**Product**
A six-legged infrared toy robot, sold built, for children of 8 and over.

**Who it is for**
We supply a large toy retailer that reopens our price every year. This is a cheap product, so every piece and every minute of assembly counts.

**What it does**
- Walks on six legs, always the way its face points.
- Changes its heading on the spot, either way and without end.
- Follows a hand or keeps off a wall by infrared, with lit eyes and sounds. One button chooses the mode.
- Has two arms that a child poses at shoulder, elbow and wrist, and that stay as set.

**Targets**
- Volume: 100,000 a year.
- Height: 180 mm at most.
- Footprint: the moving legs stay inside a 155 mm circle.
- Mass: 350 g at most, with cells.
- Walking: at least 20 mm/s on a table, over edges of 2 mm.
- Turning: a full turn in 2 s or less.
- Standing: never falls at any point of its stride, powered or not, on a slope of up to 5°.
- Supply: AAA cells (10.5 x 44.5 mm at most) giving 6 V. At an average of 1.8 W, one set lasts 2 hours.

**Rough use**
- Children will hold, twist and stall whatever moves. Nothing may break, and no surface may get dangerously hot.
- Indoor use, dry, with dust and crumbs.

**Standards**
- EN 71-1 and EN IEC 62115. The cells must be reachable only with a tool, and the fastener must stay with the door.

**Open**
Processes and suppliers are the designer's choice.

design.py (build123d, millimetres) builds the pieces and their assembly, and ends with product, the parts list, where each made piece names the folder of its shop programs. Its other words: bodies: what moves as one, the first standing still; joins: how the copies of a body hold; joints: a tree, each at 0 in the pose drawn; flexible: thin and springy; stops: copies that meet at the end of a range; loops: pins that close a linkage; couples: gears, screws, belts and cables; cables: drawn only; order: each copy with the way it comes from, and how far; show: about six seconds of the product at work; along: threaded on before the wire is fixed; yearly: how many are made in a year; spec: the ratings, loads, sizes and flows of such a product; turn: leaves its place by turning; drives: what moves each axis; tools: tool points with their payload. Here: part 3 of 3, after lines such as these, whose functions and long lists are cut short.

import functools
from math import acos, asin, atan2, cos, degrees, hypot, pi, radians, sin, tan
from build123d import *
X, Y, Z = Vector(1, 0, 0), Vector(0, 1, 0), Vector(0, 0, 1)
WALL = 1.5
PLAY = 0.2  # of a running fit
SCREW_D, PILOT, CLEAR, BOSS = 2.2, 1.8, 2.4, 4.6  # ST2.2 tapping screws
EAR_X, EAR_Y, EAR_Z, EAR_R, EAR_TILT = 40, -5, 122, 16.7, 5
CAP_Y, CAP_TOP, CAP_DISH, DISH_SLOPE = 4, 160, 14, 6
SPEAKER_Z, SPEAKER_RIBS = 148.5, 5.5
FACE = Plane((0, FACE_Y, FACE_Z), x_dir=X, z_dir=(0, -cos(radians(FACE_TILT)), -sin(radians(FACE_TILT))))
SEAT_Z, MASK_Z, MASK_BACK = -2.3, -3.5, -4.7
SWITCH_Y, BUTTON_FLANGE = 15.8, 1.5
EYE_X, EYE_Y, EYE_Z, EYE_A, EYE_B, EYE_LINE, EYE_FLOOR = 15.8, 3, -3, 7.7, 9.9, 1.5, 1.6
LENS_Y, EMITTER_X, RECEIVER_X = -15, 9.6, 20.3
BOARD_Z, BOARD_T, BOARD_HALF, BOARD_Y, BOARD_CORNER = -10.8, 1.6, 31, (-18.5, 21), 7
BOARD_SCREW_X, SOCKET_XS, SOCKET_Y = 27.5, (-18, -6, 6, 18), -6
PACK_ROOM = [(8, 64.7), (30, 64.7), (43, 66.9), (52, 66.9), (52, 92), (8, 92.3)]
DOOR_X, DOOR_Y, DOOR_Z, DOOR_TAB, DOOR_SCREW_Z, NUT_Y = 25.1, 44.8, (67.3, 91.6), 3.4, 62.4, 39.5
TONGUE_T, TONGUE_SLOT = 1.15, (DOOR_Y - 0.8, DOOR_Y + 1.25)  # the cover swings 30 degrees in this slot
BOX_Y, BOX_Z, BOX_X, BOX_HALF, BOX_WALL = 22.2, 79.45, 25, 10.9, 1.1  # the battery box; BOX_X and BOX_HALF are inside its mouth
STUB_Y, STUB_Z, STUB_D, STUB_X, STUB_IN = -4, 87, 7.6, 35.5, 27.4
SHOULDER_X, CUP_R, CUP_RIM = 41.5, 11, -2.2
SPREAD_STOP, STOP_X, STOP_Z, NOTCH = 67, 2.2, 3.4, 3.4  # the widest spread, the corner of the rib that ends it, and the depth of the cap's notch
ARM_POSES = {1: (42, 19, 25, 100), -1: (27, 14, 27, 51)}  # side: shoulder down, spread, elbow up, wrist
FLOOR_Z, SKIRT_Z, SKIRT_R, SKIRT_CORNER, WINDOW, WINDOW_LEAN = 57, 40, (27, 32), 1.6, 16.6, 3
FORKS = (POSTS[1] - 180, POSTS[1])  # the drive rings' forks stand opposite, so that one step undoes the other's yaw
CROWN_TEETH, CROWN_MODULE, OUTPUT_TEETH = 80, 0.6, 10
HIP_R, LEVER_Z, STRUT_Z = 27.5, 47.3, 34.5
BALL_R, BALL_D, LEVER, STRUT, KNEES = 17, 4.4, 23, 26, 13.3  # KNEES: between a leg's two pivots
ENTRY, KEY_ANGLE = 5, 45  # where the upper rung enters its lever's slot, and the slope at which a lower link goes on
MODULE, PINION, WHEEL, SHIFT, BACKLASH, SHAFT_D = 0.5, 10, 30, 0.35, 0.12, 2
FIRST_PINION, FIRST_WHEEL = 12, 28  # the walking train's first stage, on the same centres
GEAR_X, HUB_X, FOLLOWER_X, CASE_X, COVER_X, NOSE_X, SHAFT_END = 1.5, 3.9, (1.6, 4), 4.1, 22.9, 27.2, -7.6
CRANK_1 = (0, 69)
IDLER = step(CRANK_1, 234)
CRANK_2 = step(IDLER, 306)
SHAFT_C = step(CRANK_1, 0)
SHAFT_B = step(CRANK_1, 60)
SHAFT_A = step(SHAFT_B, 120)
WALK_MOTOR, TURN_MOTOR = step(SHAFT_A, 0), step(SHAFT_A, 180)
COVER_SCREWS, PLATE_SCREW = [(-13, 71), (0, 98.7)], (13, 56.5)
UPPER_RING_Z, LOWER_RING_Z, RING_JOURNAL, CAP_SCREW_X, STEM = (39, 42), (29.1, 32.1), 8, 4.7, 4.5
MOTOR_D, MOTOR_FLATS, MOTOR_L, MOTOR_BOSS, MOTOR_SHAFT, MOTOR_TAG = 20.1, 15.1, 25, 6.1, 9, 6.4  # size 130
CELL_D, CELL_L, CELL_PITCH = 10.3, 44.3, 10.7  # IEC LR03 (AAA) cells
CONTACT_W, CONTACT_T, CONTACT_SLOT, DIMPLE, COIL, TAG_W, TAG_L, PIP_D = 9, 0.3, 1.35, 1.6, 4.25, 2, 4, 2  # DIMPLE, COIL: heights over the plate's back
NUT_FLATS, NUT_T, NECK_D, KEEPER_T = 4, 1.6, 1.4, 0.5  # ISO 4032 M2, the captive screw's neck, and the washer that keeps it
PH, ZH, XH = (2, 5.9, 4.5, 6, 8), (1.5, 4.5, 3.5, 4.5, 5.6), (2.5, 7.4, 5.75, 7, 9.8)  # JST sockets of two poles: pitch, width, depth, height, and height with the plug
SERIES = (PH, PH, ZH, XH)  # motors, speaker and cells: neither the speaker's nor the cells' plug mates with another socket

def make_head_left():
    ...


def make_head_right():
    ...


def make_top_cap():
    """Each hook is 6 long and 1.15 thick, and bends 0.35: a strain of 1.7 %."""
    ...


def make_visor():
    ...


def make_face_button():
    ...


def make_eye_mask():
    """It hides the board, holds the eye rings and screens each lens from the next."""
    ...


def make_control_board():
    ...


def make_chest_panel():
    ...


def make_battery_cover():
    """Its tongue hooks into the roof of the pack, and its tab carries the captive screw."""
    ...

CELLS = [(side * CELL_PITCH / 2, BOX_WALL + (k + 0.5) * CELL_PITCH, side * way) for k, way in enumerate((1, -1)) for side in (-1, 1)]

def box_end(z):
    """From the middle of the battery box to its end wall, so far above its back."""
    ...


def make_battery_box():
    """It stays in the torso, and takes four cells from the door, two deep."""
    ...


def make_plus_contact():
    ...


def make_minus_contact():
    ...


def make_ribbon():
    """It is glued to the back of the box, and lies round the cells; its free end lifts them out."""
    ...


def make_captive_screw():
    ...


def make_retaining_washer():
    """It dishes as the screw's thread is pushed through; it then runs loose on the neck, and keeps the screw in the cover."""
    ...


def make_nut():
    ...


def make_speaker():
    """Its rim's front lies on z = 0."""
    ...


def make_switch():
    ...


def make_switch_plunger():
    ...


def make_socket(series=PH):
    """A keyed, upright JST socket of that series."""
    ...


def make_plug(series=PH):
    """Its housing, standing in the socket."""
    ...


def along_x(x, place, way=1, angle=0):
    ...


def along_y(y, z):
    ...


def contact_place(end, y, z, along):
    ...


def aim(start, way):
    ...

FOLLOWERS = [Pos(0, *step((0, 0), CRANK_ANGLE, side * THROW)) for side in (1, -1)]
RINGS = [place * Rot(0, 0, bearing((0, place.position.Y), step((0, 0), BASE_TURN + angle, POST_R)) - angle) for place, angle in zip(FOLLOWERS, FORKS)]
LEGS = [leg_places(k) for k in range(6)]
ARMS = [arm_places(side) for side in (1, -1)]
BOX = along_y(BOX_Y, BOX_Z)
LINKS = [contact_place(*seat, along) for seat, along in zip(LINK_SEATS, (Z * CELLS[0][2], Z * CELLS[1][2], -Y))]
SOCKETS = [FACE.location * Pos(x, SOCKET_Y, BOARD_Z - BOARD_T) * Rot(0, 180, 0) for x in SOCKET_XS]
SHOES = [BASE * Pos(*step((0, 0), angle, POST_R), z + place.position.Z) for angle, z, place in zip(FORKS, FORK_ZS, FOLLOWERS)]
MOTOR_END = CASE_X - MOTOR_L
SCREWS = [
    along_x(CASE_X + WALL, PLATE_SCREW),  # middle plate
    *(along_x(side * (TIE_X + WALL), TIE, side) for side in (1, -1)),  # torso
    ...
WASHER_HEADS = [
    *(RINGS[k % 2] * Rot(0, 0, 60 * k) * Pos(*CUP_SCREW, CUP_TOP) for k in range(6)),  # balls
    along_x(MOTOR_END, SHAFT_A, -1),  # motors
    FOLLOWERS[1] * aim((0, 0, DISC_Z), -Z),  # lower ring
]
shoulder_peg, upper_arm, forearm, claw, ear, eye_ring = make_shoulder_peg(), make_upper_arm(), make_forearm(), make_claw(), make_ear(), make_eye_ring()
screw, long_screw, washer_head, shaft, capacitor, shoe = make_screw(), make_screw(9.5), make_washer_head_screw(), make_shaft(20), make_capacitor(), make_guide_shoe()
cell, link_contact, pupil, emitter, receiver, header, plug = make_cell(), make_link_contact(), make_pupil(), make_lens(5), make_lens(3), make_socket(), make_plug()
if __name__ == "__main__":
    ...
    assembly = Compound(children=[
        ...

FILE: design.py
        Location() * make_chest_panel(),  # Chest panel
        Location() * make_battery_cover(),  # Battery cover
        along_y(DOOR_Y + WALL, DOOR_SCREW_Z) * make_captive_screw(),  # Captive screw
        along_y(DOOR_Y - KEEPER_T - PLAY, DOOR_SCREW_Z) * make_retaining_washer(),  # Retaining washer
        along_y(NUT_Y, DOOR_SCREW_Z) * make_nut(),  # Nut
        BOX * make_battery_box(),  # Battery box
        *[place * link_contact for place in LINKS],  # Link contact
        contact_place(1, *CELLS[1][:2], Z) * make_plus_contact(),  # Plus contact
        contact_place(1, *CELLS[0][:2], Z) * make_minus_contact(),  # Minus contact
        BOX * make_ribbon(),  # Pull ribbon
        *[BOX * aim((way * (box_end(z) - DIMPLE - CELL_L), y, z), X * way) * cell for y, z, way in CELLS],  # Cell
        Location() * make_head_left(),  # Head left
        Location() * make_head_right(),  # Head right
        *[along_x(side * EAR_X, (EAR_Y, EAR_Z), side, EAR_TILT) * ear for side in (1, -1)],  # Ear
        Location() * make_top_cap(),  # Top cap
        Pos(0, CAP_Y, SPEAKER_Z) * make_speaker(),  # Speaker
        FACE.location * make_visor(),  # Visor
        FACE.location * make_face_button(),  # Face button
        FACE.location * make_eye_mask(),  # Eye mask
        *[FACE.location * Pos(side * EYE_X, EYE_Y, EYE_Z) * eye_ring for side in (1, -1)],  # Eye ring
        *[FACE.location * Pos(side * EYE_X, EYE_Y, EYE_Z + EYE_FLOOR) * pupil for side in (1, -1)],  # Pupil
        FACE.location * Pos(0, 0, BOARD_Z - BOARD_T) * make_control_board(),  # Control board
        *[FACE.location * Pos(side * EMITTER_X, LENS_Y, BOARD_Z) * emitter for side in (1, -1)],  # Infrared emitter
        *[FACE.location * Pos(side * RECEIVER_X, LENS_Y, BOARD_Z) * receiver for side in (1, -1)],  # Infrared receiver
        FACE.location * Pos(0, SWITCH_Y, BOARD_Z) * make_switch(),  # Mode switch
        FACE.location * Pos(0, SWITCH_Y, BOARD_Z) * make_switch_plunger(),  # Switch plunger
        *[place * header for place in SOCKETS[:2]],  # Socket
        *[place * plug for place in SOCKETS[:2]],  # Plug
        SOCKETS[2] * make_socket(ZH),  # Speaker socket
        SOCKETS[2] * make_plug(ZH),  # Speaker plug
        SOCKETS[3] * make_socket(XH),  # Battery socket
        SOCKETS[3] * make_plug(XH),  # Battery plug
        *[arm[0] * shoulder_peg for arm in ARMS],  # Shoulder peg
        *[arm[1] * upper_arm for arm in ARMS],  # Upper arm
        *[arm[2] * forearm for arm in ARMS],  # Forearm
        *[arm[3] * claw for arm in ARMS],  # Claw
        *[place * screw for place in SCREWS],  # Screw
        *[along_x(CASE_X + 2 * WALL, place) * long_screw for place in COVER_SCREWS],  # Long screw
        *[place * washer_head for place in WASHER_HEADS],  # Washer-head screw
    ])


def point(place, x=0, y=0, z=0):
    return [round(v, 3) for v in (place * Pos(x, y, z)).position]


def way(place, v):
    return [round(a - b, 4) for a, b in zip((place * Pos(*v)).position, place.position)]


def copies(name, *numbers):
    return [f"{name}-{n}" for n in numbers]


def made(names, material, finish):
    return {name: {"folder": name.lower().replace(" ", "_"), "material": material, "finish": finish} for name in names}


def hinge(name, on, at, axis, **more):
    return {"name": name, "type": "hinge", "on": on, "moves": name, "at": list(at), "axis": list(axis), **more}


def put(names, way=None, travel=30):
    return {"put": names if isinstance(names, list) else [names], **({"from": [round(v, 4) for v in way], "travel": travel} if way else {})}


def tripod(t):
    """The steps that hang three hips and a shoe on a drive ring."""
    steps = [put(f"{TRIPODS[t].title()} drive ring-1"), put(f"Guide shoe-{t + 1}", way(RINGS[t] * Rot(0, 0, FORKS[t]), X), 15)]
    for n in range(t + 1, 7, 2):
        hip, lever, strut, _ = LEGS[n - 1]
        rung, keyed = (lever.inverse() * hip * Pos(0, 0, LEVER_Z)).position.X, hip * Rot(0, -KEY_ANGLE, 0)
        swing = {"at": point(strut), "axis": way(hip, -Y), "angle": round(KEY_ANGLE - degrees(asin(way(strut, X)[2])), 1)}
        steps += [
            {"group": f"hip {n}", "steps": [
                put(f"Hip post-{n}"),
                {"put": [f"Lower link-{n}"], "turn": swing, "path": [way(keyed, Z * 4.3), way(keyed, X * 6), way(hip, X * 20)]},
                {"put": [f"Upper link-{n}"], "path": [way(lever, X * (rung - ENTRY)), way(lever, -Z * 4.7), way(lever, X * 14), way(lever, X * 8 + Z * 2.2), way(lever, (X * 2 + Z) * 6)]}]},
            put(f"@hip {n}", Z), put(f"Washer-head screw-{n}", Z)]
    return {"group": f"{TRIPODS[t]} tripod", "steps": steps}


def lead(colour, socket, pole, *route):
    """A wire of 26 AWG along the route's points and directions, and from the last into a pole of that plug."""
    pitch, *_, top = SERIES[socket]
    end = SOCKETS[socket] * Pos(pole * pitch / 2, 0, top)
    rise = 1 if route[-1][0][2] < end.position.Z else -1
    route = [*route, (end.position + Vector(0, 3.4, -3.6 * rise), Z * rise), (end.position, FACE.z_dir)]
    return {"d": 1, "finish": f"{colour} rubber", "through": [["waist", [round(v, 2) for v in at], [round(v, 3) for v in Vector(heading).normalized()]] for at, heading in route]}


def slack(socket, pole):
    """A motor's lead loops through the back of the head and between the screw tubes: over 110 long, it is plugged in with the face still outside."""
    x = SOCKET_XS[socket] - pole
    return [((x / 3 - 14, 19, 110 + 3 * socket), (0, 1, 0.7)), ((x / 2 - 9, 29, 126), Z), ((x, 18, 141), -Y), ((x, 5, 128), (0, -0.6, -1)), ((x, -5, 123), -Y)]


BLUE, BLACK = "#1296f0 plastic", "#1c1b1e plastic"
MOTOR = "brushed DC motor, size 130, 6 V, 12500 rpm, 1 A and 3.6 mN m at stall"
CONTACT = {"material": "spring steel, nickel plated", "finish": "nickel", "flexible": True}
SWITCH = "SMD tact switch 6 x 6 x 4.3, 12 V, 50 mA"
WALK_RATIO, TURN_RATIO = (WHEEL / PINION) ** 3 * FIRST_WHEEL / FIRST_PINION, (WHEEL / PINION) ** 3 * CROWN_TEETH / OUTPUT_TEETH
# Each geared body: its copies, its shaft, the joint that it follows, the ratio, and the gear that it meshes with
GEARED = {
    "idler": (["Idler gear-1"], IDLER, "walk", -WHEEL / PINION, "Crank gear-1"),
    "lower crank": (["Crank gear-2"], CRANK_2, "idler", -PINION / WHEEL, "Idler gear-1"),
    "walk gear": (["Walk gear-1"], SHAFT_C, "walk", -WHEEL / PINION, "Crank gear-1"),
    "walk second": (["Reduction gear-1"], SHAFT_B, "walk gear", -WHEEL / PINION, "Walk gear-1"),
    "walk first": (["First gear-1"], SHAFT_A, "walk second", -WHEEL / PINION, "Reduction gear-1"),
    "walk rotor": (["First pinion-1", "Motor shaft-1"], WALK_MOTOR, "walk first", -FIRST_WHEEL / FIRST_PINION, "First gear-1"),
    "turn gear": (["Turn pinion-1", "Turn gear-1"], CRANK_1, "waist", -CROWN_TEETH / OUTPUT_TEETH, "Toothed ring-1"),
    "turn second": (["Reduction gear-2"], SHAFT_B, "turn gear", -WHEEL / PINION, "Turn gear-1"),
    "turn first": (["Reduction gear-3"], SHAFT_A, "turn second", -WHEEL / PINION, "Reduction gear-2"),
    "turn rotor": (["Motor pinion-1", "Motor shaft-2"], TURN_MOTOR, "turn first", -WHEEL / PINION, "Reduction gear-3"),
}
CONTACTS = ["Plus contact-1", "Minus contact-1", *copies("Link contact", 1, 2, 3)]
HEADERS, PLUGS = ([*copies(name.title(), 1, 2), f"Speaker {name}-1", f"Battery {name}-1"] for name in ("socket", "plug"))
SIDES, TRIPODS = {"left": 1, "right": 2}, ("upper", "lower")
ARM_RANGES, WIDE = {"left": ([-41, SPREAD_STOP - ARM_POSES[1][1]], [-66, 116]), "right": ([-41, SPREAD_STOP - ARM_POSES[-1][1]], [-118, 64])}, 45

product = {
    "name": "Six-legged infrared toy robot",
    "yearly": 100000,
    "pieces": {
        **made(["Head left", "Head right", "Ear", "Top cap", "Torso left", "Torso right", "Battery cover", "Upper arm", "Forearm", "Leg shell"], "ABS", BLUE),
        **made(["Chassis bowl", "Bottom frame", "Thrust disc", "Chest panel", "Battery box", "Eye mask", "Pupil", "Claw", "Motor case", "Middle plate", "Gear cover"], "ABS", BLACK),
        **made(["Face button"], "ABS", "#3a383b plastic"),
        **made(["Toothed ring", "Hip post", "Ring cap", "Guide shoe", "Shoulder peg"], "acetal (POM)", BLACK),
        **made(["Upper drive ring", "Lower drive ring"], "acetal (POM)", BLUE),
        **made(["Upper follower", "Lower follower"], "ABS", BLUE),
        **made(["Upper link", "Lower link"], "PA6", BLACK),
        **made(["Crank gear", "Reduction gear", "First gear", "First pinion", "Motor pinion", "Turn gear", "Turn pinion"], "acetal (POM)", "white plastic"),
        **made(["Idler gear", "Walk gear"], "PA6", "white plastic"),
        **made(["Foot"], "TPE", "black rubber"),
        **made(["Visor"], "PC", "smoked clear"),
        **made(["Eye ring"], "PC", "#dfe6ea plastic"),
        **made(["Control board"], "FR4", "green"),
        "Motor": {"bought": MOTOR, "material": "steel", "finish": "zinc steel", "grams": 16.6},
        "Motor shaft": {"bought": MOTOR, "material": "steel", "finish": "steel", "grams": 0.27},
        "Suppression capacitor": {"bought": "ceramic disc capacitor 100 nF, 50 V", "material": "ceramic", "finish": "#c9862b plastic", "grams": 0.12},
        "Gear shaft": {"bought": "ISO2338 2x20"},
        "Long shaft": {"bought": "ISO2338 2x35"},
        "Short shaft": {"bought": "ISO2338 2x14"},
        "Spacer": {"bought": "round spacer M2 x 5, bore 2.2, outside 4, nylon", "material": "PA6", "finish": "white plastic", "grams": 0.05},
        "Washer-head screw": {"bought": "tapping screw for plastics, washer head PWA 2.2 x 6, flange 8", "material": "steel", "finish": "zinc steel", "grams": 0.45,
                              "threads": [{"male": True, "d": SCREW_D, "pitch": -0.8, "from": [0, 0, 0], "to": [0, 0, -6]}]},
        "Screw": {"bought": "TAPPING 2.2x6.5"},
        "Long screw": {"bought": "TAPPING 2.2x9.5"},
        "Captive screw": {"bought": "captive pan head screw M2 x 8, neck 1.4, thread 3 long", "material": "steel", "finish": "zinc steel", "grams": 0.25,
                          "threads": [{"male": True, "d": 2, "pitch": 0.4, "from": [0, 0, -5], "to": [0, 0, -8]}]},
        "Retaining washer": {"bought": "retaining washer for M2 screws, 1.5 x 4.2 x 0.5, nylon", "material": "PA6", "finish": "white plastic", "grams": 0.01, "flexible": True},
        "Nut": {"bought": "ISO4032 M2"},
        "Link contact": {"bought": "AAA battery contact, dual, spring and dimple, 19.7 x 9 x 0.3, 2 A", **CONTACT, "grams": 0.55},
        "Plus contact": {"bought": "AAA battery contact, dimple, solder tag, 9 x 9 x 0.3, 2 A", **CONTACT, "grams": 0.2},
        "Minus contact": {"bought": "AAA battery contact, spring, solder tag, 9 x 9 x 0.3, 2 A", **CONTACT, "grams": 0.35},
        "Pull ribbon": {"bought": "polyester ribbon 8 wide, cut to 55", "material": "fabric", "finish": "black fabric", "grams": 0.04, "flexible": True},
        "Cell": {"bought": "CELL AAA", "grams": 11.5},
        "Speaker": {"bought": "film-cone loudspeaker 20 mm, 8 ohm, 0.5 W", "material": "zinc steel", "finish": "zinc steel", "grams": 2.5},
        "Infrared emitter": {"bought": "infrared LED 5 mm, 940 nm, 100 mA", "material": "epoxy", "finish": "#c9c4bd plastic", "grams": 0.3},
        "Infrared receiver": {"bought": "phototransistor 3 mm, 940 nm, daylight filter", "material": "epoxy", "finish": "#4a4850 plastic", "grams": 0.15},
        "Mode switch": {"bought": SWITCH, "material": "pa6", "finish": "black plastic", "grams": 0.25},
        "Switch plunger": {"bought": SWITCH, "material": "pom", "finish": "grey plastic", "grams": 0.03},
        "Socket": {"bought": "JST B2B-PH-K socket, 2 poles, 2 mm, 2 A", "material": "PA6", "finish": "white plastic", "grams": 0.12},
        "Plug": {"bought": "JST PHR-2 plug, 2 poles, 2 mm, 2 A", "material": "PA6", "finish": "white plastic", "grams": 0.1},
        "Speaker socket": {"bought": "JST B2B-ZR socket, ZH series, 2 poles, 1.5 mm, 1 A", "material": "PA6", "finish": "white plastic", "grams": 0.07},
        "Speaker plug": {"bought": "JST ZHR-2 plug, ZH series, 2 poles, 1.5 mm, 1 A", "material": "PA6", "finish": "white plastic", "grams": 0.05},
        "Battery socket": {"bought": "JST B2B-XH-A socket, 2 poles, 2.5 mm, 3 A", "material": "PA6", "finish": "white plastic", "grams": 0.25},
        "Battery plug": {"bought": "JST XHP-2 plug, 2 poles, 2.5 mm, 3 A", "material": "PA6", "finish": "white plastic", "grams": 0.2},
    },
    "bodies": {
        "base": ["Chassis bowl-1", "Toothed ring-1", "Bottom frame-1", *copies("Screw", 4, 5, 6, 8, 9, 10)],
        "waist": [
            *(f"{name}-1" for name in ("Motor case", "Middle plate", "Gear cover", "Long shaft", "Short shaft", "Spacer", "Torso left", "Torso right", "Chest panel", "Battery cover", "Battery box",
                                       "Captive screw", "Retaining washer", "Nut", "Plus contact", "Minus contact", "Pull ribbon",
                                       "Head left", "Head right", "Top cap", "Speaker", "Visor", "Eye mask", "Control board", "Mode switch")),
            *(copy for name in ("Motor", "Suppression capacitor", "Ear", "Eye ring", "Pupil", "Infrared emitter", "Infrared receiver", "Long screw") for copy in copies(name, 1, 2)),
            *copies("Cell", 1, 2, 3, 4), *HEADERS, *PLUGS,
            *copies("Gear shaft", 1, 2, 3), *copies("Link contact", 1, 2, 3), *copies("Screw", 1, 2, 3, 11, 12, 13, 14), "Washer-head screw-7"],
        "walk": ["Crank gear-1"],
        **{name: gear[0] for name, gear in GEARED.items()},
        "upper follower": ["Upper follower-1", "Ring cap-1", "Screw-7"],
        "lower follower": ["Lower follower-1", "Thrust disc-1", "Washer-head screw-8"],
        "upper ring": ["Upper drive ring-1", *copies("Washer-head screw", 1, 3, 5)],
        "lower ring": ["Lower drive ring-1", *copies("Washer-head screw", 2, 4, 6)],
        "upper shoe": ["Guide shoe-1"],
        "lower shoe": ["Guide shoe-2"],
        **{f"{body} {n}": [f"{name}-{n}" for name in names] for n in range(1, 7) for body, names in (("hip", ["Hip post"]), ("lever", ["Upper link"]), ("strut", ["Lower link"]), ("leg", ["Leg shell", "Foot"]))},
        **{f"{side} {body}": [f"{name}-{n}"] for side, n in SIDES.items() for body, name in (("shoulder", "Shoulder peg"), ("spread", "Upper arm"), ("elbow", "Forearm"), ("wrist", "Claw"))},
        "button": ["Face button-1", "Switch plunger-1"],
    },
    "joins": [
        *([f"Foot-{n}", f"Leg shell-{n}", "press"] for n in range(1, 7)),
        *([f"{a}-{n}", f"{b}-{n}", "snap"] for n in range(1, 7) for a, b in (("Leg shell", "Upper link"), ("Leg shell", "Lower link"))),
        ["First pinion-1", "Motor shaft-1", "press"], ["Motor pinion-1", "Motor shaft-2", "press"],
        ["Guide shoe-1", "Upper drive ring-1", "snap"], ["Guide shoe-2", "Lower drive ring-1", "snap"],
        *([contact, "Battery box-1", "snap"] for contact in CONTACTS), ["Pull ribbon-1", "Battery box-1", "glue"],
        *([f"Suppression capacitor-{n}", f"Motor-{n}", "solder"] for n in (1, 2)),
        *([shaft, "Motor case-1", "press"] for shaft in ("Long shaft-1", "Short shaft-1", "Gear shaft-3")),
        *([shaft, "Middle plate-1", "press"] for shaft in copies("Gear shaft", 1, 2)),
        ["Ear-1", "Head left-1", "press"], ["Ear-2", "Head right-1", "press"],
        ["Top cap-1", "Head left-1", "snap"], ["Top cap-1", "Head right-1", "snap"],
        *([ring, "Eye mask-1", "press"] for ring in copies("Eye ring", 1, 2)),
        *([f"Pupil-{n}", f"Eye ring-{n}", "press"] for n in (1, 2)),
        *([part, "Control board-1", "solder"] for part in (*copies("Infrared emitter", 1, 2), *copies("Infrared receiver", 1, 2), *HEADERS, "Mode switch-1")),
        *([*pair, "press"] for pair in zip(PLUGS, HEADERS)),  # a friction lock that a hand unplugs
        *([f"{a}-{n}", f"{b}-{n}", "snap"] for n in (1, 2) for a, b in (("Upper arm", "Shoulder peg"), ("Forearm", "Upper arm"), ("Claw", "Forearm"))),
        ["Shoulder peg-1", "Torso left-1", "snap"], ["Shoulder peg-2", "Torso right-1", "snap"],
    ],
    "joints": [
        hinge("waist", "base", (0, 0, FLOOR_Z), Z, after={"walk": 0}),  # both drives are endless, and each runs at any angle of the other
        hinge("walk", "waist", (0, *CRANK_1), X, after={"waist": 0}),
        *(hinge(name, "waist", (x, *gear[1]), X) for (name, gear), x in zip(GEARED.items(), (0, 0, 3, 8, 10, 5, 22, 18, 15, 5))),
        *(joint for name, side, place, shoe, z in zip(TRIPODS, (1, -1), FOLLOWERS, SHOES, (sum(UPPER_RING_Z) / 2, LOWER_RING_Z[0])) for joint in (
            hinge(f"{name} shoe", "base", point(shoe), Z, type="slide"),
            hinge(f"{name} follower", "walk", point(place, side * sum(FOLLOWER_X) / 2, *CRANK_1), X),
            hinge(f"{name} ring", f"{name} follower", point(place, z=z), Z))),
        *(joint for n, (hip, lever, strut, leg) in enumerate(LEGS, 1) for joint in (
            hinge(f"hip {n}", "base", point(hip, z=(LEVER_Z + STRUT_Z) / 2), Z),
            hinge(f"strut {n}", f"hip {n}", point(strut), way(hip, Y)),
            hinge(f"leg {n}", f"strut {n}", point(strut, STRUT), way(hip, Y)),
            hinge(f"lever {n}", f"leg {n}", point(leg), way(hip, Y)))),
        *(joint for (side, n), (peg_at, upper, fore, hand) in zip(SIDES.items(), ARMS) for joint in (
            hinge(f"{side} shoulder", "waist", point(peg_at, STUB_X - SHOULDER_X - 3), X, after={f"{side} spread": WIDE}, holds_by=[f"Shoulder peg-{n}", f"Torso {side}-1"]),
            hinge(f"{side} spread", f"{side} shoulder", point(upper), way(peg_at, Y), range=ARM_RANGES[side][0], holds_by=[f"Shoulder peg-{n}", f"Upper arm-{n}"]),
            hinge(f"{side} elbow", f"{side} spread", point(fore, z=2), way(fore, Z), range=ARM_RANGES[side][1], after={f"{side} spread": WIDE, f"{side} shoulder": -56}, holds_by=[f"Forearm-{n}", f"Upper arm-{n}"]),
            hinge(f"{side} wrist", f"{side} elbow", point(hand, -4), way(hand, X), holds_by=[f"Claw-{n}", f"Forearm-{n}"]))),
        {"name": "button", "type": "slide", "on": "waist", "moves": "button", "at": point(FACE.location, 0, SWITCH_Y, MASK_BACK), "axis": way(FACE.location, -Z), "range": [0, 0.25]},  # the switch's stroke; the button first takes up 0.3 of play
    ],
    "stops": [{"joint": f"{side} spread", "at": ARM_RANGES[side][0][1], "between": [f"Upper arm-{n}", f"Shoulder peg-{n}"]} for side, n in SIDES.items()],
    "loops": [
        # The lower eccentric moves as a pin; its hole is 0.4 longer, which only takes up the mouldings' scatter
        *({"between": [f"{name} follower", "lower crank"], "at": point(place, side * sum(FOLLOWER_X) / 2, *CRANK_2), "axis": list(X)} for name, side, place in zip(TRIPODS, (1, -1), FOLLOWERS)),
        *({"between": [f"{name} ring", f"{name} shoe"], "type": "slot", "at": point(shoe), "axis": list(Z), "along": way(ring * Rot(0, 0, angle), X)} for name, shoe, ring, angle in zip(TRIPODS, SHOES, RINGS, FORKS)),
        *(loop for n, (hip, lever, _, _) in enumerate(LEGS, 1) for loop in (
            {"between": [f"lever {n}", f"{TRIPODS[1 - n % 2]} ring"], "type": "ball", "at": point(lever, BALL_R - HIP_R), "axis": list(Z)},
            {"between": [f"lever {n}", f"hip {n}"], "type": "slot", "at": point(hip, z=LEVER_Z), "axis": way(hip, Y), "along": way(lever, X)})),
    ],
    "couples": [{"follows": name, "drive": drive, "ratio": ratio, "between": [own[0], other]} for name, (own, _, drive, ratio, other) in GEARED.items()],
    # The motor gives 0.7 mN m at 10,000 rpm, and 1.6 at the 0.45 A to which its bridge limits it; each mesh passes on 0.9.
    # It stands without power: on a tripod it leans by 2.2 degrees at most, with its centre of mass 20 or more inside the three feet.
    # The waist asks about 45 mN m; its clutch slips at about 0.3 N m, when a tooth of the ring bears 33 MPa.
    # Meshes, eccentrics, clutch, thrust faces and the waist's pads get silicone grease as they go together.
    "drives": [
        {"joint": joint, "by": [f"Motor-{n}", f"Motor shaft-{n}"], "rated": round(0.0007 * ratio * 0.9 ** 4, 3), "peak": round(0.0016 * ratio * 0.9 ** 4, 3), "speed": round(10000 * 6 / ratio)}
        for joint, n, ratio in (("walk", 1, WALK_RATIO), ("waist", 2, TURN_RATIO))],
    "tools": [{"on": f"Claw-{n}", "at": point(arm[3], 13), "payload_kg": 0} for n, arm in enumerate(ARMS, 1)],
    # Rail VBAT: four AAA cells, 6 V, 1.2 A at most, through the battery plug (JST XH), a 1.1 A resettable fuse and a MOSFET against reversed cells.
    # It feeds the bridges, the speaker, the eye lights and the two emitters. Rail +3V3: a regulator on the board, 10 mA, for the controller, which feeds the two receivers while it is awake.
    # Turning motor: bridge A of the DRV8847, plug 1. Walking motor: bridge B, plug 2 (both JST PH, pinned alike). Speaker: a transistor, the speaker plug (JST ZH).
    # Each bridge chops at 0.45 A, so a stalled motor takes 1.2 W and stays under 70 C; the controller reads the current, and stops after 2 s of stall.
    # The face button chooses the mode and stops the drives: the controller puts the bridges to sleep. No wire crosses the waist.
    "cables": [
        *(wire for socket, (y, z) in enumerate((TURN_MOTOR, WALK_MOTOR)) for side in [y / abs(y)] for wire in (
            lead("red", socket, 1, ((MOTOR_END - 2, y, z + MOTOR_TAG + 0.4), Z), ((MOTOR_END - 1, y - side, 101), Z), *slack(socket, 1)),
            lead("black", socket, -1, ((MOTOR_END - 3, y, z - MOTOR_TAG - 0.2), (-1, side, 2)), ((MOTOR_END - 2.6, y + 3.2 * side, z), Z), ((MOTOR_END - 1, y + 2 * side, 95), Z),
                 ((MOTOR_END + 0.5, y + side, 101), Z), *slack(socket, -1)))),
        *(lead(colour, 2, pole, ((-pole, CAP_Y - 6.2, SPEAKER_Z - 3.1), -Z), ((2 - pole, -8, 140), (0.4, -1, -0.8))) for colour, pole in (("red", 1), ("black", -1))),
        *(lead(colour, 3, pole, ((box_end(0) - CONTACT_T, BOX_Y - 1.5, BOX_Z - pole * CELL_PITCH / 2), (0, -1, 0.6)), *rise, ((15 - 0.7 * pole, 16.9, 95), Z), ((16 - pole, 13, 104), (0, -1, 1)), ((SOCKET_XS[3] - pole, -4, 107), -Y))
          for colour, pole, rise in (("red", 1, [((24.2, 17.2, 81), Z), ((19, 17, 87), (-1, 0, 0.6))]), ("black", -1, [((20, 18.4, 89), (-1, 0, 0.5))]))),
    ],
    "order": [
        {"group": "gearbox", "steps": [
            put("Motor case-1"),
            put(["Long shaft-1", "Short shaft-1", "Gear shaft-3"], X, 40),
            put("Lower follower-1", X, 40),
            put("Crank gear-1", X, 40), put("Crank gear-2", X), put("Idler gear-1", X),
            put("Upper follower-1", X, 40),
            {"group": "plate", "steps": [put("Middle plate-1"), put(copies("Gear shaft", 1, 2), X)]},
            put("@plate", X, 40), put("Screw-1", X),
            put(["Motor-1", "Motor shaft-1"], -X, 45), put(["Motor-2", "Motor shaft-2"], -X, 45), put("Washer-head screw-7", -X),
            # The pinions are pressed home against an anvil under the back end of each motor's shaft
            *(put(name, X) for name in ("Walk gear-1", "Reduction gear-1", "First gear-1", "First pinion-1", "Motor pinion-1", "Spacer-1", "Reduction gear-3", "Reduction gear-2", "Turn gear-1", "Turn pinion-1", "Gear cover-1")),
            put(copies("Long screw", 1, 2), X), put(copies("Suppression capacitor", 1, 2), -X)]},
        put("Toothed ring-1"),
        put("@gearbox", Z, 50),
        put("Torso right-1", -X, 50),
        put("Chest panel-1", X),
        {"group": "battery box", "steps": [put("Battery box-1"), *(put(name, Y) for name in (*CONTACTS, "Pull ribbon-1"))]},
        put("@battery box", X, 65), put("Nut-1", X, 40),
        put("Torso left-1", X, 50),
        put("Screw-2", X), put("Screw-3", -X),
        put("Chassis bowl-1", -Z, 45), put(copies("Screw", 4, 5, 6), -Z),
        tripod(0), put("@upper tripod", -Z, 40),
        {"put": ["Ring cap-1"], "path": [[0, 0, -4], [4.7, -2 * point(FOLLOWERS[0])[1], 0], [0, 0, -25]]}, put("Screw-7", -Z),
        tripod(1), put("@lower tripod", -Z, 40), put("Thrust disc-1", -Z), put("Washer-head screw-8", -Z),
        put("Bottom frame-1", -Z), put(copies("Screw", 8, 9, 10), -Z),
        *(move for n, leg in enumerate(LEGS, 1) for move in (
            {"group": f"leg {n}", "steps": [put(f"Leg shell-{n}"), put(f"Foot-{n}", way(leg[3], -X), 20)]},
            {"put": [f"@leg {n}"], "turn": {"at": point(leg[2], STRUT), "axis": way(leg[0], Y), "angle": 25}, "path": [way(leg[2], -Z * 4.8), way(leg[2], X * 30)]})),
        {"group": "face", "steps": [
            put("Eye mask-1"), put(copies("Eye ring", 1, 2), FACE.z_dir), put(copies("Pupil", 1, 2), FACE.z_dir), put("Face button-1", -FACE.z_dir),
            {"group": "board", "steps": [
                put("Control board-1"), put(["Mode switch-1", "Switch plunger-1"], FACE.z_dir),
                put([*copies("Infrared emitter", 1, 2), *copies("Infrared receiver", 1, 2)], FACE.z_dir), put(HEADERS, -FACE.z_dir)]},
            put("@board", -FACE.z_dir), put(copies("Screw", 11, 12), -FACE.z_dir), put("Visor-1", FACE.z_dir), put(PLUGS[:2], -FACE.z_dir, 10)]},
        put("Head right-1", -X, 50),
        put("@face", X, 80), put("Speaker-1", X), put(PLUGS[2:], -FACE.z_dir, 10),
        put("Head left-1", X, 50), put(copies("Screw", 13, 14), X, 50),
        put("Ear-1", X), put("Ear-2", -X), put("Top cap-1", Z),
        *(move for n, (peg_at, upper, fore, hand) in enumerate(ARMS, 1) for move in (
            {"group": f"arm {n}", "steps": [
                put(f"Upper arm-{n}"), put(f"Shoulder peg-{n}", way(upper, -Z), 15), put(f"Forearm-{n}", way(fore, -Z), 15), put(f"Claw-{n}", way(hand, X), 20)]},
            put(f"@arm {n}", way(peg_at, X), 20))),
        put(copies("Cell", 1, 2), Y), put(copies("Cell", 3, 4), Y),
        put("Retaining washer-1", Y),
        {"put": ["Battery cover-1"], "turn": {"at": [0, DOOR_Y + TONGUE_T, PACK_ROOM[4][1]], "axis": list(X), "angle": 15}, "path": [[0, 0.6, -2.2], [0, 20, 0]]},
        put("Captive screw-1", Y),
    ],
    "show": [
        {"move": {"left shoulder": -25, "right shoulder": -12, "left spread": 15, "right spread": 20, "left elbow": 20, "right elbow": -15, "left wrist": 90, "right wrist": 60}, "seconds": 0.8},
        {"light": True, "seconds": 0.3},
        {"move": {"walk": 360, "waist": 0}, "seconds": 1.6, "steady": True},
        {"move": {"walk": 360, "waist": 180}, "seconds": 1.7},
        {"move": {"walk": 720, "waist": 180}, "seconds": 1.6, "steady": True},
    ],
    "spec": {"size": [None, None, 160], "grams": 260, "volts": 6, "watts": 1.8, "run_hours": 2, "use": "toy"},
}
